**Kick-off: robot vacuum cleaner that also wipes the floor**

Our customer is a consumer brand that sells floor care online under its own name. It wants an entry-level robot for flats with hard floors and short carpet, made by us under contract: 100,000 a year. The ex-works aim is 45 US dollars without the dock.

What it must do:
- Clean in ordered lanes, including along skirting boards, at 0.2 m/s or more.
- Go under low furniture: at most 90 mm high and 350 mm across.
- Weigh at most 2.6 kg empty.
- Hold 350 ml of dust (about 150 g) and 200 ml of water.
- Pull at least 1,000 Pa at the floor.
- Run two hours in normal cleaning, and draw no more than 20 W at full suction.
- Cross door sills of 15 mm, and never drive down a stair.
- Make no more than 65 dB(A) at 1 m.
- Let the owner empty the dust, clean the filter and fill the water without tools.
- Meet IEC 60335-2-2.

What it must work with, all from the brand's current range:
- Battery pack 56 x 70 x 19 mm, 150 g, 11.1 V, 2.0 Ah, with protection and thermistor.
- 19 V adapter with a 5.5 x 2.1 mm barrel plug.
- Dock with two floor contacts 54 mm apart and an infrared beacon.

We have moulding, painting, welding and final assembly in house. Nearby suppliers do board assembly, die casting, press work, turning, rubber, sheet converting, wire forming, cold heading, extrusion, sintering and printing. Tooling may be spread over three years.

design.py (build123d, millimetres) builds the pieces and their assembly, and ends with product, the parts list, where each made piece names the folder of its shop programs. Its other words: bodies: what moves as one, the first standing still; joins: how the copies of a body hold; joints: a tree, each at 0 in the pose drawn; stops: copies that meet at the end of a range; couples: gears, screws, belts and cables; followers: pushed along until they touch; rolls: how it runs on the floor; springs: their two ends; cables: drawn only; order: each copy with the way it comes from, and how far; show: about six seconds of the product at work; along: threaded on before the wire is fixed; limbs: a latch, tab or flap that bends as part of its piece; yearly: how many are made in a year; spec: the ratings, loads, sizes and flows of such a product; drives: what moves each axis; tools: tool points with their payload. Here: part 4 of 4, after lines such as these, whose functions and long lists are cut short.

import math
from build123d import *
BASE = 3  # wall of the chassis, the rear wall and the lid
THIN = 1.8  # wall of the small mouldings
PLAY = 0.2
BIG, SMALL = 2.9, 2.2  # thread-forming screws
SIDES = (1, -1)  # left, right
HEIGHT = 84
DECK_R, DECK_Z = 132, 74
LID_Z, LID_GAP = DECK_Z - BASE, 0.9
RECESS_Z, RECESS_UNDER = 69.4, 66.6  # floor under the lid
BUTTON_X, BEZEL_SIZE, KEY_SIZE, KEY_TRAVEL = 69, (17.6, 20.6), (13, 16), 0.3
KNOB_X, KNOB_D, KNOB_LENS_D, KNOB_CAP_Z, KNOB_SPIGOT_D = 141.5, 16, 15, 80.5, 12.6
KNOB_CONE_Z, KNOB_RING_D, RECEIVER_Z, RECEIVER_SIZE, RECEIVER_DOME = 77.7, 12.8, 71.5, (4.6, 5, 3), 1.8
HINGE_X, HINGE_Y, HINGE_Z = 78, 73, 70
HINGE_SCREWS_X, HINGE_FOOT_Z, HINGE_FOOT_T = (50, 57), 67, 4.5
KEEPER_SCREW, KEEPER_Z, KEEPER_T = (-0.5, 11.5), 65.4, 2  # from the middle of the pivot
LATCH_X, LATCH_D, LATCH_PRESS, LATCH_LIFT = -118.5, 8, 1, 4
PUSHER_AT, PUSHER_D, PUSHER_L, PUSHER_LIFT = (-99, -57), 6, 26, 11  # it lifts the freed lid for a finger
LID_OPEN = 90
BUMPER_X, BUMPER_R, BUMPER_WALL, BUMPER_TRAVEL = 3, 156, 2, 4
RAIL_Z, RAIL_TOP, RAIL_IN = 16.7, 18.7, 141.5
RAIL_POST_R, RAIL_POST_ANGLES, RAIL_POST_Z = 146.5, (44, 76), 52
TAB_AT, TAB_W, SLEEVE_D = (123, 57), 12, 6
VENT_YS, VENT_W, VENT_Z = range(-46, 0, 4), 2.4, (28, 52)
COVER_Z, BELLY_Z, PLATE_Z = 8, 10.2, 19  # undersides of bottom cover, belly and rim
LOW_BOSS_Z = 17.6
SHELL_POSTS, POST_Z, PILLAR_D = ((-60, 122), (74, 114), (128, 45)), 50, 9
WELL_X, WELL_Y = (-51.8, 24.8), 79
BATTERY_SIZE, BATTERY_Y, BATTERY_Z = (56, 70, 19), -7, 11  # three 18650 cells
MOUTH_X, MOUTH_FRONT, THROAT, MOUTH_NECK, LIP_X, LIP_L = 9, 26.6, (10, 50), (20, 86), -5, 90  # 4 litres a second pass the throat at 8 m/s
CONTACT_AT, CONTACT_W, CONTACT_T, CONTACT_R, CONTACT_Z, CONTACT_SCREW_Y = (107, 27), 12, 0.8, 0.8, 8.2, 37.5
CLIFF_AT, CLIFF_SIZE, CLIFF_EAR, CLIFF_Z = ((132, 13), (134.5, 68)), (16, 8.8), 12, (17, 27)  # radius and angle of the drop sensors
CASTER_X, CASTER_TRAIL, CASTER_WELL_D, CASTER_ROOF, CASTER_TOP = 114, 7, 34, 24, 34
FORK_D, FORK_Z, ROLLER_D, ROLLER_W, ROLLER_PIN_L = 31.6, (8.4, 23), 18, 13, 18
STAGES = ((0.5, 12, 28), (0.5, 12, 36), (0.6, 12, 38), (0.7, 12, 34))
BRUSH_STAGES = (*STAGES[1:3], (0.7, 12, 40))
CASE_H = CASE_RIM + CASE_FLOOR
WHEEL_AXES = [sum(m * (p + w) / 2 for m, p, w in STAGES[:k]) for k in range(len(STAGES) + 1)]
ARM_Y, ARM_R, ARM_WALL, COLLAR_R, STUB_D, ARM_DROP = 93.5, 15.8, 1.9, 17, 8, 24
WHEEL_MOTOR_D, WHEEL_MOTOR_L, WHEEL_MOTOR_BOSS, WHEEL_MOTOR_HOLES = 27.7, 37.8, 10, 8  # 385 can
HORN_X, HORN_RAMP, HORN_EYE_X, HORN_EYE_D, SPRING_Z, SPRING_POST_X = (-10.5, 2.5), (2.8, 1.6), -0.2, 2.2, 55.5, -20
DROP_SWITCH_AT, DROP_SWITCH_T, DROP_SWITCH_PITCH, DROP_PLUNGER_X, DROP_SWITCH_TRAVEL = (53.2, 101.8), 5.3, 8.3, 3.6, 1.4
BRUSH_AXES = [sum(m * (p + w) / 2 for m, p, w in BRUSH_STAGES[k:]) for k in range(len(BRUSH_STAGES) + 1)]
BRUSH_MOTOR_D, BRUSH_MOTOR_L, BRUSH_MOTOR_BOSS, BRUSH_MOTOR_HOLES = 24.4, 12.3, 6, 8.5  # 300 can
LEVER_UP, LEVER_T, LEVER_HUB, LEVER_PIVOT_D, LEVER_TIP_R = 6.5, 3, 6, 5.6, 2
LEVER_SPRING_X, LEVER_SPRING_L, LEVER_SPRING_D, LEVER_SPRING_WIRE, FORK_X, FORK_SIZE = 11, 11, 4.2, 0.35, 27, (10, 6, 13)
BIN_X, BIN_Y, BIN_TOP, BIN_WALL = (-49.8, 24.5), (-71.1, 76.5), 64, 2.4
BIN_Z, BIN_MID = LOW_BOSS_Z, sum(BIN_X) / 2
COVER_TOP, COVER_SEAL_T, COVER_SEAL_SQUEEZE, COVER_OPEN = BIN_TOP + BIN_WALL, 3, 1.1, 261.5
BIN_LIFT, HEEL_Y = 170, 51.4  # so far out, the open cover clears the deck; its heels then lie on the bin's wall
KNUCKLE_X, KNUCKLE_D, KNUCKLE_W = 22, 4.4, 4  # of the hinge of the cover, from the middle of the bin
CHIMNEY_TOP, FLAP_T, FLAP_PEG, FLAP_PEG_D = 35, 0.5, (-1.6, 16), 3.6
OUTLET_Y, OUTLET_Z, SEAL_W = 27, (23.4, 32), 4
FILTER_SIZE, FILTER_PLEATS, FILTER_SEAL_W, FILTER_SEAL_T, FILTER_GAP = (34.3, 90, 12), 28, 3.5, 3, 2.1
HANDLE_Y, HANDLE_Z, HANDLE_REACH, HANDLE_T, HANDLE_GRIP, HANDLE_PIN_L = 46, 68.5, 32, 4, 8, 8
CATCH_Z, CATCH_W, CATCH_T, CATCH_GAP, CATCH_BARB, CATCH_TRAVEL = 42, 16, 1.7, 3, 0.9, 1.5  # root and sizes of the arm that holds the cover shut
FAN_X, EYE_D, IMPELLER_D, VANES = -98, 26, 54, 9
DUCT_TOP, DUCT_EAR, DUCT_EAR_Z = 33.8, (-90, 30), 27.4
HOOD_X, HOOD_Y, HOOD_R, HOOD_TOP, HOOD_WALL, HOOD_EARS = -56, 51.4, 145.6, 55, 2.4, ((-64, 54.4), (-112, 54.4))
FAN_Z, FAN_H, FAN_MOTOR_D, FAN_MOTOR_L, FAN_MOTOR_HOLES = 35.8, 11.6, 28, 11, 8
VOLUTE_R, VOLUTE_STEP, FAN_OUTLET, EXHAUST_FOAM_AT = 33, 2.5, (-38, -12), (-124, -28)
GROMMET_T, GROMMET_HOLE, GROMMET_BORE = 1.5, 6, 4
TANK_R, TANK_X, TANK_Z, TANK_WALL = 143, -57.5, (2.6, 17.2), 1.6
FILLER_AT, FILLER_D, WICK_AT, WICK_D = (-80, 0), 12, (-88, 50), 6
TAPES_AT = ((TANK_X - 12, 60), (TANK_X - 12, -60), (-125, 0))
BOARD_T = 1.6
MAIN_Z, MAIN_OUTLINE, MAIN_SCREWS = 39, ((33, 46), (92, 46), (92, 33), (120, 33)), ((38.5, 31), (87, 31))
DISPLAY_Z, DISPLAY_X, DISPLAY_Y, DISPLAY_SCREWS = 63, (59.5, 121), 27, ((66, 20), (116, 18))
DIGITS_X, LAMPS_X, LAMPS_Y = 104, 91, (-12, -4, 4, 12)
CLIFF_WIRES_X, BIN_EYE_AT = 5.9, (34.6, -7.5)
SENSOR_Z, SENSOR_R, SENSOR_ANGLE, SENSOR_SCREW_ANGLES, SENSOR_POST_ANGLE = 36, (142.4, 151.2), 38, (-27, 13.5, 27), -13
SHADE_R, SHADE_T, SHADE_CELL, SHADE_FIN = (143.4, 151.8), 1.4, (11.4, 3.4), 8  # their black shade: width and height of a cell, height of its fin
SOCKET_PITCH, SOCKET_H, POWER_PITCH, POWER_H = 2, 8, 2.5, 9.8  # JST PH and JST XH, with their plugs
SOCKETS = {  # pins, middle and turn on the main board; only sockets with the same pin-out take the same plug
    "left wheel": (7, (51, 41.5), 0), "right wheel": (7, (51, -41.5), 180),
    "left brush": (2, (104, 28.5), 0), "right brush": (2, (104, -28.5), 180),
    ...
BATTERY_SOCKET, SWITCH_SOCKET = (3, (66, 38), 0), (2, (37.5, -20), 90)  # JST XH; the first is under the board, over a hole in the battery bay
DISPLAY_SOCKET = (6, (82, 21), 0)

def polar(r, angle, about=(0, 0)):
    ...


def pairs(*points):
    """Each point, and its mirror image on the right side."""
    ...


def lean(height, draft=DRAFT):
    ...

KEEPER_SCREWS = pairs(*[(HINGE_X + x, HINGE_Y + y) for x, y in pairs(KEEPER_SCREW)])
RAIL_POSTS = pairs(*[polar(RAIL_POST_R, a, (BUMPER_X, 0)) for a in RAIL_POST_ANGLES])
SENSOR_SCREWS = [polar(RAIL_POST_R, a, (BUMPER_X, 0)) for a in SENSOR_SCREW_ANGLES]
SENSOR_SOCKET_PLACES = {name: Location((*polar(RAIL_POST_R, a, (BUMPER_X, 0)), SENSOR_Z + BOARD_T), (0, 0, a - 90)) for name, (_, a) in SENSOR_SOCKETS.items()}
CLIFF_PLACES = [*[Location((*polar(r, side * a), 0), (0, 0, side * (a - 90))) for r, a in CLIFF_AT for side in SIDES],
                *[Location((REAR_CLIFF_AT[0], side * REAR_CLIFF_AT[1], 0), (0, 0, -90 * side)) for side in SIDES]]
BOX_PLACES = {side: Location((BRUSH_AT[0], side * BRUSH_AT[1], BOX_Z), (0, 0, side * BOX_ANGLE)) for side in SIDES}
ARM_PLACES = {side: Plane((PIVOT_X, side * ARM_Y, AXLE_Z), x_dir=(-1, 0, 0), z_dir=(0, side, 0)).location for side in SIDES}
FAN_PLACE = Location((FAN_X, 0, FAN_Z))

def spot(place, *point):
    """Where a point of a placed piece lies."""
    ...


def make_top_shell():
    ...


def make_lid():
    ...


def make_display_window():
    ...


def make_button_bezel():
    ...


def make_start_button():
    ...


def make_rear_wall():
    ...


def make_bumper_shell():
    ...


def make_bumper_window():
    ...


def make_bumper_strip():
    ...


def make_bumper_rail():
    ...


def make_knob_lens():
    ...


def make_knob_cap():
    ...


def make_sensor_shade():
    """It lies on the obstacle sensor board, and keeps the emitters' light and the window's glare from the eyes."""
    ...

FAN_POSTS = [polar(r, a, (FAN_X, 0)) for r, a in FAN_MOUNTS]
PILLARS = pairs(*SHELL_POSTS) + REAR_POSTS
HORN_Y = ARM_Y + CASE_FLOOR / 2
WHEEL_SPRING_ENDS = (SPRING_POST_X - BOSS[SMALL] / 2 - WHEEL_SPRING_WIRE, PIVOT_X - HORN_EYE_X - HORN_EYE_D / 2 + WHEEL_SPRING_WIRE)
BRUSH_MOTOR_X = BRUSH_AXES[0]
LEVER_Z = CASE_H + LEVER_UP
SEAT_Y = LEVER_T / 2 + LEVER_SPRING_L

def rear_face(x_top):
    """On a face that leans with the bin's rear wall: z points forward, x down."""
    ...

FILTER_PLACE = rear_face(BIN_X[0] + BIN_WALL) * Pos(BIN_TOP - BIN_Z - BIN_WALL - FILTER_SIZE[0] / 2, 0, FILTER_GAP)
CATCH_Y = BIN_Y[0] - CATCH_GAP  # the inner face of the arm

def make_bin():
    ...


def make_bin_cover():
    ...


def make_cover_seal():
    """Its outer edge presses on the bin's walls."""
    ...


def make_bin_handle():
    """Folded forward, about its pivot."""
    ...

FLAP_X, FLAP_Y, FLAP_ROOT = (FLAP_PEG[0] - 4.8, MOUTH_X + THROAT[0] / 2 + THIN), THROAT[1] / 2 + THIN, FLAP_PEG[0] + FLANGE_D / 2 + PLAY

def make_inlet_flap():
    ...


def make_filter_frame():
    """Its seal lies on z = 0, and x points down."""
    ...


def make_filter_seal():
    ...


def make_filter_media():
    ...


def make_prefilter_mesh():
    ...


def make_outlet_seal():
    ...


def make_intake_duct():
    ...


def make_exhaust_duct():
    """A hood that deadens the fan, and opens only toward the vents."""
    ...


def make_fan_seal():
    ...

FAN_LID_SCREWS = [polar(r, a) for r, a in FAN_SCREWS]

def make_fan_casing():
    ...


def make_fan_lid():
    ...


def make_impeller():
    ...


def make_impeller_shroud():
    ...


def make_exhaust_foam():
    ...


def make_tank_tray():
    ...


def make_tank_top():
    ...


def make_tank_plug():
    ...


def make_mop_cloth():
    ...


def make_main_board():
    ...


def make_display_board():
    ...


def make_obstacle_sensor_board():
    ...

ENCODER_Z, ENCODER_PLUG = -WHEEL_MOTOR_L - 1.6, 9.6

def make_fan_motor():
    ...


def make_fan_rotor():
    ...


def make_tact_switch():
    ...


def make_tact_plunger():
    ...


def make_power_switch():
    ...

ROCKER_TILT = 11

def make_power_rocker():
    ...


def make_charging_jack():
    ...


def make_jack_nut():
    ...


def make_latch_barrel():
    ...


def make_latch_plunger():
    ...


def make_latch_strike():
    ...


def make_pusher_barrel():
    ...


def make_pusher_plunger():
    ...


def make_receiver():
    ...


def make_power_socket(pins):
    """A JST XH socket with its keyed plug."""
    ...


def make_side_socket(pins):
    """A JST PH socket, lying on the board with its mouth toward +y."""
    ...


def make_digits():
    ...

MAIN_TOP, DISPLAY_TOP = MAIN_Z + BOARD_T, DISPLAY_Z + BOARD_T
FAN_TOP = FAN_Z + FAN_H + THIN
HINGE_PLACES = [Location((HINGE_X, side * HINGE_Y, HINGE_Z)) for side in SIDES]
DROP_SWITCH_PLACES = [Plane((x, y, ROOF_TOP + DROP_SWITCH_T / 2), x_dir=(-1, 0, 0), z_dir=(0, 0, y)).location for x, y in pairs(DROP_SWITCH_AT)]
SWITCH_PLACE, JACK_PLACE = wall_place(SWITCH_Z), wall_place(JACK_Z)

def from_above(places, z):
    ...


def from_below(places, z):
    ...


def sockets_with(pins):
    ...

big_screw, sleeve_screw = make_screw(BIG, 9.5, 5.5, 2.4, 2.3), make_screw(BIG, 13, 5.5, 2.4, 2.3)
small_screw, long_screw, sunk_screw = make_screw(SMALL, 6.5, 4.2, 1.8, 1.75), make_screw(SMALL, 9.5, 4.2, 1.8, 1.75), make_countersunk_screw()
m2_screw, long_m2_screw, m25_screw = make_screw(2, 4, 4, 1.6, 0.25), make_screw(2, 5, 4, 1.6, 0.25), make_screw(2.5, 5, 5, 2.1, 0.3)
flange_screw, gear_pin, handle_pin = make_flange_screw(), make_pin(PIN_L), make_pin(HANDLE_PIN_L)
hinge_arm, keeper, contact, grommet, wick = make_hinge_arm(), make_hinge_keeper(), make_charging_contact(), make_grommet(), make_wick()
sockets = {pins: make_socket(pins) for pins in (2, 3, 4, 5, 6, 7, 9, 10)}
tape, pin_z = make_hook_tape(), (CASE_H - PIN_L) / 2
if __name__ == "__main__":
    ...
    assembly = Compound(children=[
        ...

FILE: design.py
        Location() * make_intake_duct(),  # Intake duct-1
        *[place * small_screw for place in from_above(pairs(DUCT_EAR), DUCT_EAR_Z + THIN)],  # Duct screw
        Location((FAN_X, 0, DUCT_TOP)) * make_fan_seal(),  # Fan seal-1
        FAN_PLACE * make_fan_casing(),  # Fan casing-1
        FAN_PLACE * make_fan_lid(),  # Fan lid-1
        FAN_PLACE * make_impeller(),  # Impeller-1
        FAN_PLACE * make_impeller_shroud(),  # Impeller shroud-1
        Location((FAN_X, 0, FAN_TOP), (180, 0, 0)) * make_fan_motor(),  # Fan motor-1
        Location((FAN_X, 0, FAN_TOP), (180, 0, 0)) * make_fan_rotor(),  # Fan motor rotor-1
        *[FAN_PLACE * place * m2_screw for place in from_below(pairs((0, FAN_MOTOR_HOLES)), FAN_H)],  # Fan motor screw
        *[FAN_PLACE * place * small_screw for place in from_above(FAN_LID_SCREWS, FAN_H + THIN)],  # Fan lid screw
        Location((*EXHAUST_FOAM_AT, HOOD_TOP - HOOD_WALL), (180, 0, 0)) * make_exhaust_foam(),  # Exhaust foam-1
        *[place * grommet for place in from_above(FAN_POSTS, FAN_Z)],  # Fan grommet
        *[place * flange_screw for place in from_above(FAN_POSTS, FAN_Z + 2 * GROMMET_T - PLAY)],  # Fan screw
        Location() * make_exhaust_duct(),  # Exhaust duct-1
        *[place * small_screw for place in from_above(pairs(*HOOD_EARS), DUCT_EAR_Z + THIN)],  # Exhaust duct screw
        Location((0, 0, MAIN_Z)) * make_main_board(),  # Main board-1
        *[place * small_screw for place in from_above(pairs(*MAIN_SCREWS), MAIN_TOP)],  # Main board screw
        *[place * sockets[2] for place in sockets_with(2)],  # Two-way socket
        *[place * sockets[3] for place in sockets_with(3)],  # Three-way socket
        *[place * sockets[4] for place in sockets_with(4)],  # Four-way socket
        *[place * sockets[5] for place in sockets_with(5)],  # Five-way socket
        *[place * sockets[6] for place in sockets_with(6)],  # Six-way socket
        *[place * sockets[7] for place in sockets_with(7)],  # Seven-way socket
        *[place * sockets[9] for place in sockets_with(9)],  # Nine-way socket
        sockets_with(10)[0] * sockets[10],  # Ten-way socket-1
        Location((*BATTERY_SOCKET[1], MAIN_Z), (180, 0, 0)) * make_power_socket(BATTERY_SOCKET[0]),  # Battery socket-1
        Location((*SWITCH_SOCKET[1], MAIN_TOP), (0, 0, SWITCH_SOCKET[2])) * make_power_socket(SWITCH_SOCKET[0]),  # Switch socket-1
        Location() * make_bin(),  # Dust bin-1
        Location() * make_bin_cover(),  # Bin cover-1
        Location((0, 0, BIN_TOP - COVER_SEAL_T)) * make_cover_seal(),  # Cover seal-1
        *[Location((BIN_MID + side * (KNUCKLE_X - KNUCKLE_W / 2), BIN_Y[1], COVER_TOP), (0, side * 90, 0)) * handle_pin for side in SIDES],  # Cover pin

        Location((BIN_MID, 0, HANDLE_Z)) * make_bin_handle(),  # Bin handle-1
        *[Location((BIN_MID, side * (HANDLE_Y + HANDLE_T / 2), HANDLE_Z), (side * 90, 0, 0)) * handle_pin for side in SIDES],  # Handle pin
        Location((0, 0, CHIMNEY_TOP)) * make_inlet_flap(),  # Inlet flap-1
        *[place * flange_screw for place in from_above(pairs(FLAP_PEG), CHIMNEY_TOP + FLAP_T)],  # Flap screw
        FILTER_PLACE * make_filter_frame(),  # Filter frame-1
        FILTER_PLACE * Pos(0, 0, -FILTER_SEAL_T) * make_filter_seal(),  # Filter seal-1
        FILTER_PLACE * make_filter_media(),  # HEPA filter media-1
        FILTER_PLACE * Pos(0, 0, FILTER_SIZE[2]) * make_prefilter_mesh(),  # Prefilter mesh-1
        rear_face(BIN_X[0]) * Pos(BIN_TOP - sum(OUTLET_Z) / 2, 0, -4) * make_outlet_seal(),  # Outlet seal-1
        Location() * make_top_shell(),  # Top shell-1
        Location() * make_rear_wall(),  # Rear wall-1
        *[place * big_screw for place in from_below(PILLARS, POST_Z - 2)],  # Body screw
        Location() * make_display_window(),  # Display window-1
        Location((BUTTON_X, 0, 0)) * make_button_bezel(),  # Button bezel-1
        Location((BUTTON_X, 0, 0)) * make_start_button(),  # Start button-1
        Location((0, 0, DISPLAY_Z)) * make_display_board(),  # Display board-1
        Location((BUTTON_X, 0, DISPLAY_TOP)) * make_tact_switch(),  # Start switch-1
        Location((BUTTON_X, 0, DISPLAY_TOP)) * make_tact_plunger(),  # Start switch plunger-1
        Location((DIGITS_X, 0, DISPLAY_TOP)) * make_digits(),  # Clock digits-1
        Location((*DISPLAY_SOCKET[1], DISPLAY_TOP)) * make_side_socket(DISPLAY_SOCKET[0]),  # Display socket-1
        *[place * small_screw for place in from_below(pairs(*DISPLAY_SCREWS), DISPLAY_Z)],  # Display screw
        Location() * make_lid(),  # Lid-1
        *[place * Rot(90, 0, 0) * hinge_arm for place in HINGE_PLACES],  # Hinge arm
        *[place * long_screw for place in from_below(pairs(*[(x, HINGE_Y) for x in HINGE_SCREWS_X]), HINGE_FOOT_Z - HINGE_FOOT_T)],  # Hinge arm screw
        *[place * keeper for place in from_above(pairs((HINGE_X, HINGE_Y)), KEEPER_Z)],  # Hinge keeper
        *[place * small_screw for place in from_below(KEEPER_SCREWS, KEEPER_Z - KEEPER_T)],  # Keeper screw
        Location((LATCH_X, 0, RECESS_Z)) * make_latch_barrel(),  # Lid latch-1
        Location((LATCH_X, 0, LID_Z)) * make_latch_plunger(),  # Lid latch plunger-1
        Location((LATCH_X, 0, LID_Z)) * make_latch_strike(),  # Lid latch strike-1
        Location((*PUSHER_AT, RECESS_Z)) * make_pusher_barrel(),  # Lid pusher-1
        Location((*PUSHER_AT, LID_Z)) * make_pusher_plunger(),  # Lid pusher plunger-1
        SWITCH_PLACE * make_power_switch(),  # Power switch-1
        SWITCH_PLACE * make_power_rocker(),  # Power switch rocker-1
        JACK_PLACE * make_charging_jack(),  # Charging jack-1
        JACK_PLACE * Pos(0, 0, -BASE - 4.2) * make_jack_nut(),  # Jack nut-1
        Location() * make_bumper_shell(),  # Bumper shell-1
        Location() * make_bumper_window(),  # Bumper window-1
        Location() * make_bumper_strip(),  # Bumper strip-1
        Location() * make_bumper_rail(),  # Bumper rail-1
        *[place * small_screw for place in from_below(RAIL_POSTS, RAIL_POST_Z - THIN)],  # Bumper screw
        Location((0, 0, SENSOR_Z)) * make_obstacle_sensor_board(),  # Obstacle sensor board-1
        SENSOR_SOCKET_PLACES["bumper"] * sockets[10],  # Ten-way socket-2
        SENSOR_SOCKET_PLACES["receiver"] * sockets[3],  # Three-way socket-3
        Location((0, 0, SENSOR_Z + BOARD_T)) * make_sensor_shade(),  # Sensor shade-1
        *[place * long_screw for place in from_above(SENSOR_SCREWS, SENSOR_Z + BOARD_T + SHADE_T)],  # Obstacle sensor screw
        Location((KNOB_X, 0, 0)) * make_knob_lens(),  # Knob lens-1
        Location((KNOB_X, 0, 0)) * make_knob_cap(),  # Knob cap-1
        Location((KNOB_X, 0, RECEIVER_Z)) * make_receiver(),  # Infrared receiver-1
        Location() * make_tank_tray(),  # Water tank tray-1
        Location() * make_tank_top(),  # Water tank top-1
        Location((*FILLER_AT, TANK_Z[1] + TANK_WALL)) * make_tank_plug(),  # Tank plug-1
        *[place * wick for place in from_above(pairs(WICK_AT), 2)],  # Wick
        *[place * tape for place in from_above(TAPES_AT, 0)],  # Hook tape
        Location() * make_mop_cloth(),  # Mop cloth-1
    ])


# ---------------------------------------------------------------- product

SILVER, BLACK, WHITE, SMOKED = "#c3c8d0 paint", "#202124 plastic", "#ece8dc plastic", "#0c0d10 plastic"
UP, DOWN, AHEAD, BACK = [0, 0, 1], [0, 0, -1], [1, 0, 0], [-1, 0, 0]
HANDS = ((1, "left", 1), (2, "right", -1))  # number of the copies, name, side


def made(name, material, finish, **more):
    return {name: {"folder": name.lower().replace(" ", "_"), "material": material, "finish": finish, **more}}


def unit(bought, *parts):
    """The parts of one bought unit, each with its material, finish and grams."""
    return {name: {"bought": bought, "material": material, "finish": finish, "grams": grams, **(more[0] if more else {})} for name, material, finish, grams, *more in parts}


def standard(bought, *names):
    return {name: {"bought": bought} for name in names}


def tapped(d, pitch, y):
    return {"threads": [{"male": False, "d": d, "pitch": pitch, "from": [0, side * y, 0], "to": [0, side * y, -3.5]} for side in SIDES]}


def copies(name, first, last=None):
    return [f"{name}-{k}" for k in range(first, (last or first) + 1)]


def share(name, each, k):
    """The copies that belong to the k-th of several like groups."""
    return copies(name, each * (k - 1) + 1, each * k)


def put(names, way=None, travel=40, **more):
    return {"put": [names] if isinstance(names, str) else names, **({"from": list(way), "travel": travel} if way else {}), **more}


def group(name, *steps):
    return {"group": name, "steps": list(steps)}


def hinge(name, on, at, axis, **more):
    return {"name": name, "type": "hinge", "on": on, "moves": name, "at": list(at), "axis": list(axis), **more}


def slide(name, on, at, axis, travel, **more):
    return {**hinge(name, on, at, axis, **more), "type": "slide", "range": list(travel)}


def way_of(place, *direction):
    return [b - a for a, b in zip(spot(place, 0, 0, 0), spot(place, *direction))]


def lead(d, colours, *corners, start="frame", end="frame"):
    """A bundle of cores along straight runs, with a bend at each corner; its two ends may lie on other bodies."""
    corners, colours = [Vector(corner) for corner in corners], colours.split()
    ways = [(b - a).normalized() for a, b in zip(corners, corners[1:])]
    lay = 0.53 * d / math.sin(math.pi / len(colours)) if len(colours) > 1 else 0
    middle, r, across = "frame" if start != end else start, 3.6 * d + lay, Plane((0, 0, 0), z_dir=ways[0]).x_dir
    points = [(start, corners[0], ways[0], across)]
    for corner, before, after in zip(corners[1:], ways, ways[1:]):
        angle, axis = before.get_angle(after), Axis((0, 0, 0), before.cross(after))
        centre = corner + (after - before).normalized() * r / math.cos(math.radians(angle / 2))
        entry = corner - before * lean(r, angle / 2) - centre
        points += [(middle, centre + entry.rotate(axis, turn), before.rotate(axis, turn), across.rotate(axis, turn)) for turn in (0, angle / 2, angle)]
        across = points[-1][3]
    points.append((end, corners[-1], ways[-1], across))
    apart = [points[0], *[point for point, following in zip(points[1:], points[2:]) if (point[1] - following[1]).length > 0.1], points[-1]]
    return [{"d": d, "finish": f"{colour} plastic",
             "through": [[body, list(at + side.rotate(Axis((0, 0, 0), way), 360 * k / len(colours)) * lay), list(way)] for body, at, way, side in apart]}
            for k, colour in enumerate(colours)]


def up_from(at, z):
    return at, (at[0], at[1], z)


def into_plug(name, z, along=0):
    """From a height down into a plug of the main board, so far along its row of pins."""
    (_, at, turn), height = (SOCKETS[name], SOCKET_H) if name in SOCKETS else (SWITCH_SOCKET, POWER_H)
    return up_from((*polar(along, turn, at), MAIN_TOP + height), z)[::-1]


pieces = {
    **made("Chassis", "PC-ABS", BLACK), **made("Bottom cover", "PC-ABS", BLACK), **made("Battery door", "PC-ABS", BLACK),
    **made("Suction mouth", "ABS", "#d9772b plastic"), **made("Scraper lip", "silicone", "grey rubber"),
    **made("Top shell", "PC-ABS", SILVER), **made("Lid", "PC-ABS", SILVER), **made("Rear wall", "PC-ABS", SILVER),
    **made("Hinge arm", "acetal (POM)", BLACK), **made("Hinge keeper", "ABS", BLACK),
    **made("Display window", "PC", SMOKED), **made("Button bezel", "PC", "#9fb0c6 plastic"), **made("Start button", "PC", SILVER),
    **made("Bumper shell", "PC-ABS", SILVER), **made("Bumper rail", "PC-ABS", SILVER), **made("Bumper window", "PC", SMOKED),
    **made("Bumper strip", "TPE", "#23262b rubber"), **made("Knob lens", "PC", "clear"), **made("Knob cap", "PC", "#1d2026 plastic"),
    **made("Bumper lever", "acetal (POM)", BLACK), **made("Lever spring", "spring steel", "steel"),
    **made("Left wheel housing", "PC-ABS", BLACK), **made("Right wheel housing", "PC-ABS", BLACK),
    **made("Left gear case", "PC-ABS", "#3a3c40 plastic"), **made("Right gear case", "PC-ABS", "#3a3c40 plastic"), **made("Gear cover", "PC-ABS", "#3a3c40 plastic"),
    **made("Motor pinion", "acetal (POM)", WHITE), **made("Wheel pinion", "acetal (POM)", WHITE),
    **made("First gear", "PA6", "#d8cfae plastic"), **made("Second gear", "acetal (POM)", WHITE),
    **made("Third gear", "PA6", "#d8cfae plastic"), **made("Axle gear", "acetal (POM)", WHITE), **made("Brush gear", "acetal (POM)", WHITE),
    **made("Wheel axle", "cold-heading steel C10C", "nickel"), **made("Wheel hub", "ABS", BLACK), **made("Tyre", "TPE", "#2c2e31 rubber"),
    **made("Wheel spring", "spring steel", "steel"), **made("Brush gear case", "PC-ABS", "#3a3c40 plastic"), **made("Brush gear lid", "PC-ABS", "#3a3c40 plastic"),
    **made("Side brush hub", "PP", BLACK), **made("Felt washer", "felt", "grey felt"),
    **made("Caster fork", "PA6", BLACK), **made("Caster roller", "acetal (POM)", WHITE), **made("Caster stem", "cold-heading steel C10C", "nickel"),
    **made("Charging contact", "brass C260", "nickel"), **made("Drop sensor lens", "PC", "clear"),
    **made("Drop sensor baffle", "ABS", BLACK), **made("Sensor shade", "ABS", BLACK),
    **made("Dust bin", "ABS", "clear"), **made("Bin cover", "ABS", "clear"), **made("Bin handle", "ABS", "#d9772b plastic"),
    **made("Inlet flap", "silicone", "grey rubber"), **made("Filter frame", "ABS", "#3a3c40 plastic"),
    **made("Mouth seal", "foam", "black foam"), **made("Outlet seal", "foam", "black foam"), **made("Fan seal", "foam", "black foam"),
    **made("Exhaust foam", "foam", "dark grey foam"), **made("Battery pad", "foam", "black foam"),
    **made("Cover seal", "foam", "black foam"), **made("Filter seal", "foam", "black foam"),
    **made("Intake duct", "PC-ABS", BLACK), **made("Exhaust duct", "PC-ABS", BLACK), **made("Fan casing", "PC-ABS", BLACK), **made("Fan lid", "PC-ABS", BLACK),
    **made("Impeller", "PC-ABS", "#8a8f98 plastic"), **made("Impeller shroud", "PC-ABS", "#8a8f98 plastic"),
    **made("Water tank tray", "ABS", "#4a5563 plastic"), **made("Water tank top", "ABS", "#4a5563 plastic"), **made("Tank plug", "silicone", "#d9772b rubber"),
    **made("Main board", "FR4", "green"), **made("Display board", "FR4", "green"),
    **made("Obstacle sensor board", "FR4", "green"), **made("Drop sensor board", "FR4", "green"),
    **unit("brushed DC motor 385, 12 V, 5600 rpm, 4 mN m rated, 25 mN m stall, 1.4 A stall, with knurled 2.3 mm shaft, Hall encoder and suppression capacitors",
           ("Wheel motor", "steel", "zinc steel", 74, tapped(2.5, 0.45, WHEEL_MOTOR_HOLES)), ("Wheel motor rotor", "steel", "steel", 3), ("Wheel encoder", "FR4", "#1f6b3a plastic", 3)),
    **unit("brushed DC motor 300, 12 V, 4800 rpm, 0.9 mN m rated, 4 mN m stall, 0.2 A stall, with knurled shaft and suppression capacitor",
           ("Brush motor", "steel", "zinc steel", 21.6, tapped(2, 0.4, BRUSH_MOTOR_HOLES)), ("Brush motor rotor", "steel", "steel", 0.5)),
    **unit("brushless motor 12 V 10 W, 15000 rpm, with knurled shaft, two ball bearings, speed signal, and driver with soft start and 1 A limit",
           ("Fan motor", "steel", "zinc steel", 37, tapped(2, 0.4, FAN_MOTOR_HOLES)), ("Fan motor rotor", "steel", "steel", 0.45)),
    **unit("lithium-ion battery pack 3S 18650, 11.1 V 2.0 Ah, 22.2 Wh, with protection and thermistor", ("Battery", "lithium-ion cells", "#1f6fd0 plastic", 150)),
    **unit("sealed long-stroke microswitch 13.3 x 6.5 x 5.3 with posts, 2 mm stroke, 0.75 N, 2 A", ("Wheel drop switch", "pbt", BLACK, 0.7), ("Wheel drop switch plunger", "pbt", "red plastic", 0.01)),
    **unit("slotted optical switch, 5 mm gap, with leads", ("Bump switch", "PC", BLACK, 0.8)),
    **unit("sealed SMD push switch, 6 mm square, 5 mm high, 0.3 mm travel, 1.6 N", ("Start switch", "PA6", BLACK, 0.2), ("Start switch plunger", "PA6", BLACK, 0.03)),
    **unit("rectangular rocker switch 15 x 10.5, cut-out 13.5 x 8.5, 1-pole, 3 A", ("Power switch", "PA6", BLACK, 1.8), ("Power switch rocker", "PA6", BLACK, 0.3)),
    **unit("push-push latch 8 x 13 with jaws and ribbed barrel, 4 mm travel, holds 20 N, with strike",
           ("Lid latch", "pom", "grey plastic", 0.9), ("Lid latch plunger", "pom", WHITE, 0.3), ("Lid latch strike", "steel", "zinc steel", 0.3)),
    **unit("push-off spring plunger 6 x 26 with ribbed barrel, 12 mm travel, 1 to 1.6 N", ("Lid pusher", "pom", "grey plastic", 0.9), ("Lid pusher plunger", "pom", WHITE, 0.2)),
    **unit("spring steel grip ring clip for a 4 mm caster stem, 0.45 mm wire", ("Caster grip ring", "spring steel", "steel", 0.012, {"flexible": True})),
    **unit("infrared receiver 38 kHz, 3.3 V, with lead", ("Infrared receiver", "epoxy", SMOKED, 0.3)),
    **unit("four-digit LED display LTC-4627, 10 mm digits", ("Clock digits", "epoxy", "#3c4046 plastic", 4)),
    **unit("sintered bronze bush 5 x 8 x 4", ("Axle bush", "sintered bronze", "bronze", 0.8)),
    **unit("rubber grommet for a 6 mm hole, 6 x 4, 1.5 mm panel", ("Fan grommet", "rubber", "black rubber", 0.23, {"flexible": True})),
    **unit("tuft of nylon bristles, 0.25 x 71", ("Bristle tuft", "PA6", "#111113 plastic", 0.3, {"flexible": True})),
    **unit("pleated HEPA filter media", ("HEPA filter media", "paper", "white paper", 2)),
    **unit("woven nylon filter mesh, 100 mesh", ("Prefilter mesh", "fabric", "light grey fabric", 0.3)),
    **unit("felt wick 6 x 4", ("Wick", "felt", "white felt", 0.05)),
    # the cloth peels off its tapes for washing
    **unit("microfibre mop cloth with its self-adhesive hook tapes", ("Mop cloth", "fabric", "#9db7d6 fabric", 18), ("Hook tape", "PA6", BLACK, 0.5)),
    **unit("countersunk thread-forming screw for plastics 2.9 x 8",
           ("Underside screw", "steel", "zinc steel", 0.4, {"threads": [{"male": True, "d": BIG, "pitch": -1.3, "from": [0, 0, -1.4], "to": [0, 0, -8]}]})),
    **{name: {"bought": "washer-head thread-forming screw for plastics 2.2 x 6.5, flange 8", "material": "steel", "finish": "zinc steel", "grams": 0.45,
              "threads": [{"male": True, "d": SMALL, "pitch": -0.8, "from": [0, 0, 0], "to": [0, 0, -6.5]}]} for name in ("Spring screw", "Lever screw", "Fan screw", "Flap screw")},
    **{f"{name} socket": {"bought": f"JST PH connector, {pins}-way{kind}, 2 A, with keyed plug", "material": "PA6", "finish": WHITE, "grams": 0.15 * pins}
       for name, pins, kind in (("Two-way", 2, ""), ("Three-way", 3, ""), ("Four-way", 4, ""), ("Five-way", 5, ""), ("Six-way", 6, ""), ("Seven-way", 7, ""), ("Nine-way", 9, ""),
                                ("Ten-way", 10, ""), ("Display", 6, ", side entry"))},
    **{f"{name} socket": {"bought": f"JST XH connector, {pins}-way, 3 A, with keyed plug", "material": "PA6", "finish": WHITE, "grams": 0.25 * pins}
       for name, (pins, _, _) in (("Battery", BATTERY_SOCKET), ("Switch", SWITCH_SOCKET))},
    **standard("TAPPING 2.9x9.5", "Wheel housing screw", "Brush drive screw", "Body screw"), **standard("TAPPING 2.9x13", "Sleeve screw"),
    **standard("TAPPING 2.2x9.5", "Drop sensor screw", "Gear cover screw", "Brush lid screw", "Hinge arm screw", "Obstacle sensor screw"),
    **standard("TAPPING 2.2x6.5", "Contact screw", "Side brush screw", "Main board screw",
               "Duct screw", "Exhaust duct screw", "Fan lid screw", "Display screw", "Keeper screw", "Bumper screw"),
    # the motor screws come with a locking patch
    **standard("ISO7045 M2x4", "Fan motor screw"), **standard("ISO7045 M2x5", "Brush motor screw"), **standard("ISO7045 M2.5x5", "Wheel motor screw"),
    **standard("ISO2338 2x14", "Gear pin"),
    **unit("knurled stainless pin 2 x 18", ("Roller pin", "stainless steel", "steel", 0.45)),
    **{name: {"bought": "knurled stainless pin 2 x 8", "material": "stainless steel", "finish": "steel", "grams": 0.2} for name in ("Handle pin", "Cover pin")},
    **standard("JACK 5.5x2.1", "Charging jack"), **standard("ISO4035 M8x1", "Jack nut"),
}
MAIN_SOCKETS = [*[name for kind in ("Two", "Three", "Five", "Seven", "Nine") for name in copies(f"{kind}-way socket", 1, 2)],
                "Four-way socket-1", "Six-way socket-1", "Ten-way socket-1", "Switch socket-1"]
BUMPER_SOCKETS = ["Ten-way socket-2", "Three-way socket-3"]
CATCH_TURN = round(math.degrees(math.atan2(CATCH_TRAVEL, COVER_TOP - CATCH_Z)), 1)
BIN_OUT = {"lid": LID_OPEN, "bin": BIN_LIFT, "bin catch": CATCH_TURN}

bodies = {
    "frame": ["Chassis-1"],
    "bumper": ["Bumper shell-1", "Bumper window-1", "Bumper strip-1", "Bumper rail-1", *copies("Bumper screw", 1, 4), "Obstacle sensor board-1", *BUMPER_SOCKETS,
               "Sensor shade-1", *copies("Obstacle sensor screw", 1, 3), "Knob lens-1", "Knob cap-1", "Infrared receiver-1"],
    "lid": ["Lid-1", *copies("Hinge arm", 1, 2), *copies("Hinge arm screw", 1, 4), "Lid latch strike-1"],
    "latch": ["Lid latch plunger-1"],
    "pusher": ["Lid pusher plunger-1"],
    "bin": ["Dust bin-1", "Inlet flap-1", *copies("Flap screw", 1, 2), "Outlet seal-1"],
    "bin cover": ["Bin cover-1", "Cover seal-1", *copies("Cover pin", 1, 2), *copies("Handle pin", 1, 2)],
    "filter": ["Filter frame-1", "Filter seal-1", "HEPA filter media-1", "Prefilter mesh-1"],
    "handle": ["Bin handle-1"],
    "button": ["Start button-1", "Start switch plunger-1"],
    "rocker": ["Power switch rocker-1"],
    "fan": ["Fan motor rotor-1", "Impeller-1", "Impeller shroud-1"],
    "caster": ["Caster fork-1", "Roller pin-1", "Caster stem-1", "Caster grip ring-1"],
    "roller": ["Caster roller-1"],
}
joints = [
    slide("bumper", "frame", (*TAB_AT, RAIL_Z), BACK, (0, BUMPER_TRAVEL)),  # hit at one side it also yaws in its slots
    hinge("lid", "frame", (HINGE_X, 0, HINGE_Z), (0, 1, 0), range=[-0.29, LID_OPEN + 1.5], holds_by=["Lid latch strike-1", "Lid latch plunger-1"]),
    slide("latch", "frame", (LATCH_X, 0, LID_Z), UP, (-LATCH_PRESS, LATCH_LIFT)),  # its cam keeps it down after one push and frees it at the next
    slide("pusher", "frame", (*PUSHER_AT, LID_Z), UP, (-LATCH_PRESS, PUSHER_LIFT)),
    slide("bin", "frame", (BIN_MID, 0, BIN_Z), UP, (0, BIN_LIFT), comes_out=True, holds_by="hand", after={"lid": LID_OPEN}),
    hinge("bin cover", "bin", (BIN_MID, BIN_Y[1], COVER_TOP), BACK, range=[0, COVER_OPEN], holds_by=["Dust bin-1", "Bin cover-1"], after=BIN_OUT),
    slide("filter", "bin", spot(FILTER_PLACE, 0, 0, 0), way_of(FILTER_PLACE, -1, 0, 0), (0, 46), comes_out=True, holds_by=["Filter seal-1", "Dust bin-1"],
          after={**BIN_OUT, "bin cover": COVER_OPEN}),
    hinge("handle", "bin cover", (BIN_MID, 0, HANDLE_Z), (0, -1, 0), range=[0, 180], holds_by="hand", after={"lid": LID_OPEN}),
    slide("button", "frame", (BUTTON_X, 0, DECK_Z), DOWN, (0, KEY_TRAVEL), holds_by=["Start switch plunger-1", "Start switch-1"]),
    hinge("rocker", "frame", spot(SWITCH_PLACE, 0, 0, 0.75), way_of(SWITCH_PLACE, 0, -1, 0), range=[0, 2 * ROCKER_TILT], holds_by=["Power switch rocker-1", "Power switch-1"]),
    hinge("fan", "frame", (FAN_X, 0, FAN_Z), DOWN),
    hinge("caster", "frame", (CASTER_X, 0, CASTER_ROOF), UP),
    hinge("roller", "caster", (CASTER_X - CASTER_TRAIL, 0, ROLLER_D / 2), (0, 1, 0)),
]
stops = [
    *[{"joint": "bumper", "at": at, "between": ["Bumper rail-1", "Bottom cover-1"]} for at in (0, BUMPER_TRAVEL)],
    {"joint": "lid", "at": LID_OPEN + 1.5, "between": ["Hinge arm-1", "Top shell-1"]},
    {"joint": "bin", "at": 0, "between": ["Dust bin-1", "Chassis-1"]},
    *[{"joint": "bin cover", "at": at, "between": ["Bin cover-1", "Dust bin-1"]} for at in (0, COVER_OPEN)],
    {"joint": "filter", "at": 0, "between": ["Filter frame-1", "Dust bin-1"]},
    {"joint": "button", "at": KEY_TRAVEL, "between": ["Start switch plunger-1", "Start switch-1"]},
]
joins = [
    ["Display window-1", "Top shell-1", "glue"], ["Lid latch strike-1", "Lid-1", "glue"], ["Lid latch-1", "Top shell-1", "press"], ["Lid pusher-1", "Top shell-1", "press"],
    ["Power switch-1", "Rear wall-1", "snap"], ["Knob lens-1", "Bumper shell-1", "glue"], ["Knob cap-1", "Knob lens-1", "glue"],
    ["Infrared receiver-1", "Knob lens-1", "glue"], ["Roller pin-1", "Caster fork-1", "press"], ["Caster stem-1", "Caster fork-1", "press"],
    ["Mouth seal-1", "Suction mouth-1", "glue"], ["Outlet seal-1", "Dust bin-1", "glue"], ["Fan seal-1", "Intake duct-1", "glue"],
    ["Exhaust foam-1", "Exhaust duct-1", "glue"], ["Battery pad-1", "Chassis-1", "glue"],
    ["Impeller-1", "Fan motor rotor-1", "press"], ["Impeller shroud-1", "Impeller-1", "weld"],
    ["Cover seal-1", "Bin cover-1", "glue"], ["Filter seal-1", "Filter frame-1", "glue"],
    ["HEPA filter media-1", "Filter frame-1", "glue"], ["Prefilter mesh-1", "Filter frame-1", "glue"],
    ["Water tank top-1", "Water tank tray-1", "weld"], ["Tank plug-1", "Water tank top-1", "press"],
    ["Water tank top-1", "Chassis-1", "snap"],  # the catches have ramps, and a hand pulls the tank off to fill it
    *[[name, "Water tank tray-1", "glue"] for name in copies("Hook tape", 1, 3)],
    *[[name, "Main board-1", "solder"] for name in (*MAIN_SOCKETS, "Battery socket-1")],
    *[[name, "Obstacle sensor board-1", "solder"] for name in BUMPER_SOCKETS],
    *[[name, "Display board-1", "solder"] for name in ("Start switch-1", "Clock digits-1", "Display socket-1")],
]
drives = [{"joint": "fan", "by": ["Fan motor-1", "Fan motor rotor-1"], "rated": 0.005, "peak": 0.01, "speed": 90000}]
followers = [{"joint": "latch", "between": ["Lid latch plunger-1", "Lid latch strike-1"], "toward": 1},
             {"joint": "pusher", "between": ["Lid pusher plunger-1", "Lid-1"], "toward": 1}]
couples, springs, modules = [], [], []

for k, hand, side in HANDS:
    arm, box, out, inboard = ARM_PLACES[side], BOX_PLACES[side], (0, side, 0), (0, -side, 0)
    case, housing = f"{hand.title()} gear case-1", f"{hand.title()} wheel housing-1"
    inner_bush, outer_bush = share("Axle bush", 2, k)
    motor, arm_pins, box_pins = [f"Wheel motor-{k}", f"Wheel motor rotor-{k}", f"Wheel encoder-{k}"], share("Gear pin", 3, k), share("Gear pin", 2, k + 3)
    bodies[f"{hand} arm"] = [case, f"Gear cover-{k}", *share("Gear cover screw", 4, k), motor[0], motor[2], *share("Wheel motor screw", 2, k), *arm_pins, inner_bush, outer_bush]
    joints.append(hinge(f"{hand} arm", "frame", spot(arm, 0, 0, 0), (0, -1, 0), range=[0, ARM_DROP], lifted=True))
    stops += [{"joint": f"{hand} arm", "at": at, "between": [case, housing]} for at in (0, ARM_DROP)]
    springs.append({"copy": f"Wheel spring-{k}", "from": ["frame", [WHEEL_SPRING_ENDS[0], side * HORN_Y, SPRING_Z]], "to": [f"{hand} arm", [WHEEL_SPRING_ENDS[1], side * HORN_Y, SPRING_Z]]})

    # each train from the motor to its output: the body, and its copies with the gear first
    wheel_train = [("wheel rotor", [f"Wheel pinion-{k}", motor[1]]), ("first gear", [f"First gear-{k}"]), ("second gear", [f"Second gear-{k}"]),
                   ("third gear", [f"Third gear-{k}"]), ("wheel", [f"Axle gear-{k}", f"Wheel axle-{k}", f"Wheel hub-{k}", f"Tyre-{k}"])]
    brush_train = [("brush rotor", [f"Motor pinion-{k}", f"Brush motor rotor-{k}"]), ("brush second gear", [f"Second gear-{k + 2}"]),
                   ("brush third gear", [f"Third gear-{k + 2}"]),
                   ("brush", [f"Brush gear-{k}", f"Side brush hub-{k}", *share("Bristle tuft", 3, k), f"Side brush screw-{k}"])]
    for train, stages, xs, place, on, axis in ((wheel_train, STAGES, WHEEL_AXES, arm, f"{hand} arm", (0, 1, 0)), (brush_train, BRUSH_STAGES, BRUSH_AXES, box, "frame", (0, 0, -side))):
        for (name, members), x in zip(train, xs):
            bodies[f"{hand} {name}"] = members
            joints.append(hinge(f"{hand} {name}", on, spot(place, x, 0, CASE_H / 2), axis))
        for (fast, fast_members), (slow, slow_members), (_, small, large) in list(zip(train, train[1:], stages))[::-1]:
            couples.append({"follows": f"{hand} {fast}", "drive": f"{hand} {slow}", "ratio": -large / small, "between": [fast_members[0], slow_members[0]]})
    drives += [{"joint": f"{hand} wheel", "by": motor[:2], "rated": 0.15, "peak": 0.45, "speed": 480},
               {"joint": f"{hand} brush", "by": [f"Brush motor-{k}", f"Brush motor rotor-{k}"], "rated": 0.02, "peak": 0.05, "speed": 840}]

    bodies[f"{hand} drop switch"], bodies[f"{hand} lever"] = [f"Wheel drop switch plunger-{k}"], [f"Bumper lever-{k}"]
    joints += [slide(f"{hand} drop switch", "frame", spot(DROP_SWITCH_PLACES[k - 1], DROP_PLUNGER_X, 5, 0), inboard, (0, DROP_SWITCH_TRAVEL)),
               hinge(f"{hand} lever", "frame", spot(box, 0, 0, LEVER_Z), (0, 0, side), range=[0, 11])]
    followers += [{"joint": f"{hand} drop switch", "between": [f"Wheel drop switch plunger-{k}", case], "toward": 1},
                  {"joint": f"{hand} lever", "between": [f"Bumper lever-{k}", "Bumper rail-1"], "toward": -1}]
    springs.append({"copy": f"Lever spring-{k}", "from": [f"{hand} lever", list(spot(box, LEVER_SPRING_X, side * LEVER_T / 2, LEVER_Z))],
                    "to": ["frame", list(spot(box, LEVER_SPRING_X, side * SEAT_Y, LEVER_Z))]})
    joins += [[inner_bush, case, "press"], [outer_bush, f"Gear cover-{k}", "press"], [f"Wheel pinion-{k}", motor[1], "press"],
              [f"Axle gear-{k}", f"Wheel axle-{k}", "press"], [f"Wheel hub-{k}", f"Wheel axle-{k}", "press"], [f"Tyre-{k}", f"Wheel hub-{k}", "overmould"],
              [f"Motor pinion-{k}", f"Brush motor rotor-{k}", "press"], *[[pin, case, "press"] for pin in arm_pins], *[[pin, f"Brush gear case-{k}", "press"] for pin in box_pins],
              [f"Bump switch-{k}", f"Brush gear lid-{k}", "glue"], [f"Felt washer-{k}", f"Brush gear case-{k}", "glue"],
              *[[f"Side brush hub-{k}", name, "overmould"] for name in share("Bristle tuft", 3, k)],
              [f"Handle pin-{k}", "Bin cover-1", "press"], [f"Cover pin-{k}", "Bin cover-1", "press"], [f"Wick-{k}", "Water tank tray-1", "press"]]
    modules += [
        group(f"{hand} wheel", put(f"Wheel hub-{k}"), put(f"Tyre-{k}", out)),  # the tyre is moulded on
        group(f"{hand} cover", put(f"Gear cover-{k}"), put(outer_bush, inboard)),
        group(f"{hand} axle", put(f"Wheel axle-{k}"), put(f"Axle gear-{k}", out)),
        group(f"{hand} arm", put(case), put(inner_bush, out), put(motor, inboard), put(share("Wheel motor screw", 2, k), out), put(f"Wheel pinion-{k}", out),
              put(arm_pins, out), put([f"First gear-{k}", f"Third gear-{k}"], out), put(f"Second gear-{k}", out), put(f"@{hand} axle", out),
              put(f"@{hand} cover", out), put(share("Gear cover screw", 4, k), out), put(f"@{hand} wheel", out)),
        group(f"{hand} brush lid", put(f"Brush gear lid-{k}"), put([f"Brush motor-{k}", f"Brush motor rotor-{k}"], UP), put(share("Brush motor screw", 2, k), DOWN),
              put(f"Motor pinion-{k}", DOWN), put(f"Bump switch-{k}", UP)),
        group(f"{hand} brush drive", put(f"Brush gear case-{k}"), put(box_pins, UP), put(f"Third gear-{k + 2}", UP), put([f"Second gear-{k + 2}", f"Brush gear-{k}"], UP),
              put(f"@{hand} brush lid", UP), put(share("Brush lid screw", 3, k), UP),
              put(f"Bumper lever-{k}", UP, turn={"at": list(spot(box, 0, 0, 0)), "axis": [0, 0, -side], "angle": 16}),
              put(f"Lever screw-{k}", UP), put(f"Lever spring-{k}", UP)),
        group(f"{hand} brush", put(share("Bristle tuft", 3, k)), put(f"Side brush hub-{k}", UP)),  # the hub is moulded round the tufts
    ]

order = [
    *modules,
    group("caster", put("Caster fork-1"), put("Caster roller-1", DOWN), put("Roller pin-1", (0, 1, 0)), put("Caster stem-1", UP), put("Caster grip ring-1", UP)),
    group("mouth", put("Suction mouth-1"), put("Scraper lip-1", UP), put("Mouth seal-1", UP)),
    group("impeller", put("Impeller-1"), put("Impeller shroud-1", DOWN)),
    group("fan lid", put("Fan lid-1"), put(["Fan motor-1", "Fan motor rotor-1"], UP), put(copies("Fan motor screw", 1, 2), DOWN), put("@impeller", DOWN)),
    group("fan", put("Fan casing-1"), put(copies("Fan grommet", 1, 3), UP), put("@fan lid", UP), put(copies("Fan lid screw", 1, 3), UP)),
    group("hood", put("Exhaust duct-1"), put("Exhaust foam-1", DOWN)),
    group("main board", put("Main board-1"), put(MAIN_SOCKETS, UP), put("Battery socket-1", DOWN)),
    group("filter", put("Filter frame-1"), put("HEPA filter media-1", way_of(FILTER_PLACE, 0, 0, 1)), put("Prefilter mesh-1", way_of(FILTER_PLACE, 0, 0, 1)),
          put("Filter seal-1", way_of(FILTER_PLACE, 0, 0, -1))),
    group("bin cover", put("Bin cover-1"), put("Bin handle-1", UP), put("Handle pin-1", (0, 1, 0)), put("Handle pin-2", (0, -1, 0)), put("Cover seal-1", DOWN)),
    group("bin", put("Dust bin-1"), put("Outlet seal-1", BACK), put("Inlet flap-1", UP), put(copies("Flap screw", 1, 2), UP),
          put("@filter", way_of(FILTER_PLACE, -1, 0, 0), 56), put("@bin cover", UP),
          put("Cover pin-1", AHEAD), put("Cover pin-2", BACK)),
    group("display board", put("Display board-1"), put(["Start switch-1", "Start switch plunger-1"], UP), put(["Clock digits-1", "Display socket-1"], UP)),
    group("lid", put("Lid-1"), put("Lid latch strike-1", DOWN)),
    group("top", put("Top shell-1"), put("Display window-1", UP), put(["Lid latch-1", "Lid latch plunger-1"], UP),
          put(["Lid pusher-1", "Lid pusher plunger-1"], UP), put("@lid", UP),
          put(copies("Hinge arm", 1, 2), DOWN), put(copies("Hinge arm screw", 1, 4), DOWN), put(copies("Hinge keeper", 1, 2), DOWN), put(copies("Keeper screw", 1, 4), DOWN),
          put("Button bezel-1", DOWN), put("Start button-1", DOWN), put("@display board", DOWN), put(copies("Display screw", 1, 4), DOWN),
          put("Rear wall-1", UP, 70), put(["Power switch-1", "Power switch rocker-1"], way_of(SWITCH_PLACE, 0, 0, 1)),
          put("Charging jack-1", way_of(JACK_PLACE, 0, 0, 1)), put("Jack nut-1", way_of(JACK_PLACE, 0, 0, -1), 20)),
    group("knob", put("Knob lens-1"), put("Infrared receiver-1", DOWN), put("Knob cap-1", UP)),
    group("sensor board", put("Obstacle sensor board-1"), put(BUMPER_SOCKETS, UP)),
    group("bumper", put("Bumper rail-1"), put("@sensor board", UP), put("Sensor shade-1", UP), put(copies("Obstacle sensor screw", 1, 3), UP), put("Bumper strip-1", UP),
          put("Bumper window-1", UP), put("Bumper shell-1", UP, 70), put(copies("Bumper screw", 1, 4), DOWN, 50), put("@knob", UP)),
    group("tank", put("Water tank tray-1"), put(copies("Wick", 1, 2), UP), put("Water tank top-1", UP), put("Tank plug-1", UP), put([*copies("Hook tape", 1, 3), "Mop cloth-1"], DOWN)),
    put("Chassis-1"),
    put(copies("Charging contact", 1, 2), UP), put(copies("Contact screw", 1, 2), UP),
    put(copies("Drop sensor lens", 1, 6), UP), put(copies("Drop sensor baffle", 1, 6), UP), put(copies("Drop sensor board", 1, 6), UP), put(copies("Drop sensor screw", 1, 6), UP),
    put("@caster", DOWN),
    put("@mouth", DOWN), put(copies("Underside screw", 1, 2), DOWN),
    *[step for k, hand, _ in HANDS for step in (
        put(f"@{hand} arm", UP, 70), put(f"{hand.title()} wheel housing-1", UP), put([f"Wheel drop switch-{k}", f"Wheel drop switch plunger-{k}"], UP))],
    put(copies("Wheel housing screw", 1, 6), UP), put(copies("Wheel spring", 1, 2), UP), put(copies("Spring screw", 1, 2), UP),
    put("@left brush drive", UP, 60), put("@right brush drive", UP, 60), put(copies("Brush drive screw", 1, 4), UP), put(copies("Felt washer", 1, 2), DOWN),
    put("Intake duct-1", UP, 50), put(copies("Duct screw", 1, 2), UP), put("Fan seal-1", UP),
    put("@fan", UP), put(copies("Fan screw", 1, 3), UP), put("@hood", UP, 50), put(copies("Exhaust duct screw", 1, 4), UP),
    put("@main board", UP), put(copies("Main board screw", 1, 4), UP),
    # the top stands beside the chassis while its leads are plugged in, and the bumper's lead is laid out over the nose
    put("@bin", UP, 60), put("@top", UP, 70), put(copies("Body screw", 1, 10), DOWN, 50),
    # the bumper takes its lead while it stands 100 ahead of its seat, and the battery is plugged in while its bay is empty
    put("@bumper", AHEAD, 160), put("Bottom cover-1", DOWN), put([*copies("Sleeve screw", 1, 2), *copies("Underside screw", 3, 6)], DOWN),
    put("Battery pad-1", DOWN), put("Battery-1", DOWN), put("Battery door-1", DOWN), put(copies("Underside screw", 7, 8), DOWN),
    put("@left brush", DOWN), put("@right brush", DOWN), put(copies("Side brush screw", 1, 2), DOWN), put("@tank", DOWN),
]

# Electrics
# VBAT  11.1 V (9 to 12.6), 3 A fuse: battery pack with protection and thermistor, by the 3 A battery socket; the 3 A side switch makes it VM and so cuts all drives
# VM    11.1 V, 0.95 A in normal cleaning (fan 0.5, wheels 2 x 0.15, brushes 2 x 0.04, logic 0.07), which gives two hours; 1.8 A or 20 W at full suction on carpet;
#       2.8 A for the moment that all are blocked: two DRV8870 bridges that chop at 0.65 A (wheel motors), two AO3400A switches (brush motors, 0.2 A stalled),
#       the fan's own driver (0.9 A at full speed, 1 A at most, with speed command and speed signal), and the logic
# VIN   19 V, 0.6 A: the adapter, by the jack or the two contacts, into an LT3652, which charges with 0.4 A to 12.55 V, and stops by its timer and the pack's thermistor
# +3V3  0.25 A, from VM or VIN by an AP63203: controller with its clock crystal, gyroscope, display board and start key, Hall encoders, bump switches (by 150R), three receivers
# VIR   3.3 V in flashes, 0.22 A: the emitters of the six drop sensors, the four obstacle sensors and the full-bin sensor; each eye is read lit and dark, and only the difference counts
# Each wheel socket (7 pins) takes motor, encoder and wheel drop switch; each sensor socket (9) two drop sensors and a bump switch; the bumper has one lead (10).
# Brushes have 2 pins, jack and contacts 3 with the middle one empty, the fan 4, each rear drop sensor 5 with two empty, and the display 6, so that no plug fits a socket of another kind.
# The leads of battery, display and bumper lie in service loops.
CHANNEL_Y, CHANNEL_X = WELL_Y + 6.2, WELL_X[1] + 6.6  # the way round the bin well
cables = [
    *lead(1.4, "red black white", (86, BATTERY_Y + BATTERY_SIZE[1] / 2, 26), (86, 34.6, 26), (40, 34.6, 26), (40, BATTERY_SOCKET[1][1], 13),
          *up_from((*BATTERY_SOCKET[1], MAIN_Z - POWER_H), 13)[::-1]),
    *lead(0.9, "red black blue yellow", (FAN_X, FAN_MOTOR_D / 2, 57.8), (FAN_X, 45, 57.8), (-65, CHANNEL_Y, 57.8), (CHANNEL_X, CHANNEL_Y, 57.8), (CHANNEL_X, 20, 57.8), *into_plug("fan", 57.8)),
    *lead(0.9, "red black", *up_from(spot(JACK_PLACE, 3.25, 0, -11.5), 41), (-25, -134, 41), (-25, -134, 52), (-47, -114, 52), (-47, -CHANNEL_Y, 52),
          (CHANNEL_X, -CHANNEL_Y, 52), (CHANNEL_X, 8, 52), *into_plug("jack", 53.4)),
    *[core for colour, pin, z, along in (("red", 5, 58, 1.25), ("orange", 0, 56.2, -1.25))
      for core in lead(1.4, colour, spot(SWITCH_PLACE, pin, 1.4, -15.5), spot(SWITCH_PLACE, pin + 4, 17, -15.5), (-47, -114, z), (-47, -CHANNEL_Y, z), (CHANNEL_X, -CHANNEL_Y, z),
                       (CHANNEL_X, -36, z), *into_plug("switch", z, along))],
    *lead(1, "red", *up_from((103, CONTACT_SCREW_Y - 2.8, LOW_BOSS_Z + CONTACT_T), 30), (102, -34.8, 30), (102, -34.8, 53), *into_plug("contacts", 53, -SOCKET_PITCH)),
    *lead(1, "black", *up_from((111.5, 2.8 - CONTACT_SCREW_Y, LOW_BOSS_Z + CONTACT_T), 53), *into_plug("contacts", 53, SOCKET_PITCH)),
    *lead(0.6, "red black white grey blue green", (DISPLAY_SOCKET[1][0], DISPLAY_SOCKET[1][1] + 8.2, DISPLAY_TOP + 2.4), (DISPLAY_SOCKET[1][0], 34, DISPLAY_TOP + 2.4),
          (DISPLAY_SOCKET[1][0], 34, 52.6), (DISPLAY_SOCKET[1][0], -26, 52.6), (99, -26, 52.6), (99, 20, 52.6), *into_plug("display", 52.6)),
    *lead(0.6, "red black orange yellow green blue grey white brown purple", *up_from(spot(SENSOR_SOCKET_PLACES["bumper"], 0, 0, SOCKET_H), 56), (131, -30, 55), (131, 34, 55),
          (128, 34, 45), (128, -30, 45), (123.5, -30, 53.6), (123.5, 0, 53.6), *into_plug("bumper", 53.6), start="bumper"),
    *lead(0.6, "white black red", *up_from((KNOB_X + 1.2, 0, RECEIVER_Z), 57), *up_from(spot(SENSOR_SOCKET_PLACES["receiver"], 0, 0, SOCKET_H), 57)[::-1], start="bumper", end="bumper"),
]
for k, hand, side in HANDS:
    arm, box = ARM_PLACES[side], BOX_PLACES[side]
    front_drop, side_drop, rear_drop = [spot(place, CLIFF_WIRES_X, 0, CLIFF_Z[1] + BOARD_T) for place in CLIFF_PLACES[k - 1::2]]
    drop_pins = spot(DROP_SWITCH_PLACES[k - 1], -4.25, -3.6, 0)
    cables += [
        *lead(0.8, "red blue black orange yellow", *up_from(spot(arm, -ENCODER_PLUG, 5 * side, ENCODER_Z - 1.7), 57), *into_plug(f"{hand} wheel", 57, -3 * side), start=f"{hand} arm"),
        *lead(0.7, "green black", drop_pins, (62, drop_pins[1], drop_pins[2]), (62.6, side * 56, drop_pins[2]), (63, side * 46, 54), *into_plug(f"{hand} wheel", 54, 5 * side)),
        *[core for way, colour in zip(SIDES, ("red", "black"))
          for core in lead(1, colour, *up_from(spot(box, BRUSH_MOTOR_X + 8 * way, 0, CASE_H + BRUSH_MOTOR_L + 2.5), 58), *into_plug(f"{hand} brush", 58, way * side))],
        *lead(0.7, "orange black brown", *up_from(front_drop, 35.4), (99, side * 25, 35.4), (94.6, side * 40, 35.4), (94.6, side * 40, 55), *into_plug(f"{hand} sensors", 55, 6 * side)),
        *lead(0.7, "orange black brown", *up_from(side_drop, 54), (66, side * 100, 54), (66, side * 72, 47), (68, side * 54, 55), *into_plug(f"{hand} sensors", 55, -6 * side)),
        *lead(0.7, "orange black brown", *up_from(rear_drop, 48), (-47, side * CHANNEL_Y, 48), (CHANNEL_X, side * CHANNEL_Y, 48),
              (CHANNEL_X, SOCKETS[f"{hand} rear drop"][1][1], 48), *into_plug(f"{hand} rear drop", 54)),
        *lead(0.6, "red black blue", *up_from(spot(box, FORK_X + 3, 0, CASE_H + FORK_SIZE[2]), 58.4), *into_plug(f"{hand} sensors", 58.4)),
    ]

product = {
    "name": "Robot vacuum cleaner",
    "yearly": 100000,
    "pieces": pieces,
    "bodies": bodies,
    "joins": joins,
    "joints": joints,
    "stops": stops,
    "couples": couples,
    "followers": followers,
    "springs": springs,
    "drives": drives,
    "limbs": [{"name": "flap", "of": "Inlet flap-1", "box": [[FLAP_ROOT, -FLAP_Y - 1, -1], [FLAP_X[1] + 1, FLAP_Y + 1, 2]],
               "at": [FLAP_ROOT, 0, CHIMNEY_TOP + FLAP_T], "axis": [0, -1, 0], "range": [0, 60]},
              {"name": "bin catch", "of": "Dust bin-1", "box": [[BIN_MID - CATCH_W, CATCH_Y - 6, CATCH_Z + 1], [BIN_MID + CATCH_W, CATCH_Y + 0.6, LID_Z]],
               "at": [BIN_MID, CATCH_Y - CATCH_T / 2, CATCH_Z], "axis": BACK, "range": [0, CATCH_TURN]}],
    "rolls": {"along": AHEAD, "wheels": [["left wheel", "Tyre-1"], ["right wheel", "Tyre-2"], ["roller", "Caster roller-1"]]},
    "tools": [{"on": "Dust bin-1", "at": [BIN_MID, 0, BIN_Z + BIN_WALL], "payload_kg": 0.15}, {"on": "Water tank tray-1", "at": [FAN_X, 0, TANK_Z[0] + TANK_WALL], "payload_kg": 0.2}],
    "cables": cables,
    "order": order,
    "show": [
        {"move": {"button": KEY_TRAVEL}, "seconds": 0.2},
        {"move": {"button": 0, "flap": 50, "fan": 720, "left brush": 120, "right brush": 120}, "seconds": 0.4},
        {"move": {"roll": 260, "fan": 5760, "left brush": 1080, "right brush": 1080}, "seconds": 1.6, "steady": True},
        {"move": {"bumper": BUMPER_TRAVEL, "fan": 6480, "left brush": 1200, "right brush": 1200}, "seconds": 0.3},
        {"move": {"roll": 120, "bumper": 0, "caster": 180, "fan": 9360, "left brush": 1800, "right brush": 1800}, "seconds": 1},
        {"move": {"flap": 0, "lid": LID_OPEN}, "seconds": 1},
        {"move": {"handle": 90}, "seconds": 0.5},
        {"move": {"bin": 55}, "seconds": 1},
    ],
    "spec": {"size": [310, 310, HEIGHT], "grams": 2340, "volts": 11.1, "watts": 20, "run_hours": 2,
             "flows": [{"of": "air", "in": [MOUTH_X, 0, BELLY_Z], "out": [5 - HOOD_R, sum(FAN_OUTLET) / 2, sum(VENT_Z) / 2], "open": {"flap": 50}, "bore": 4}]},
}
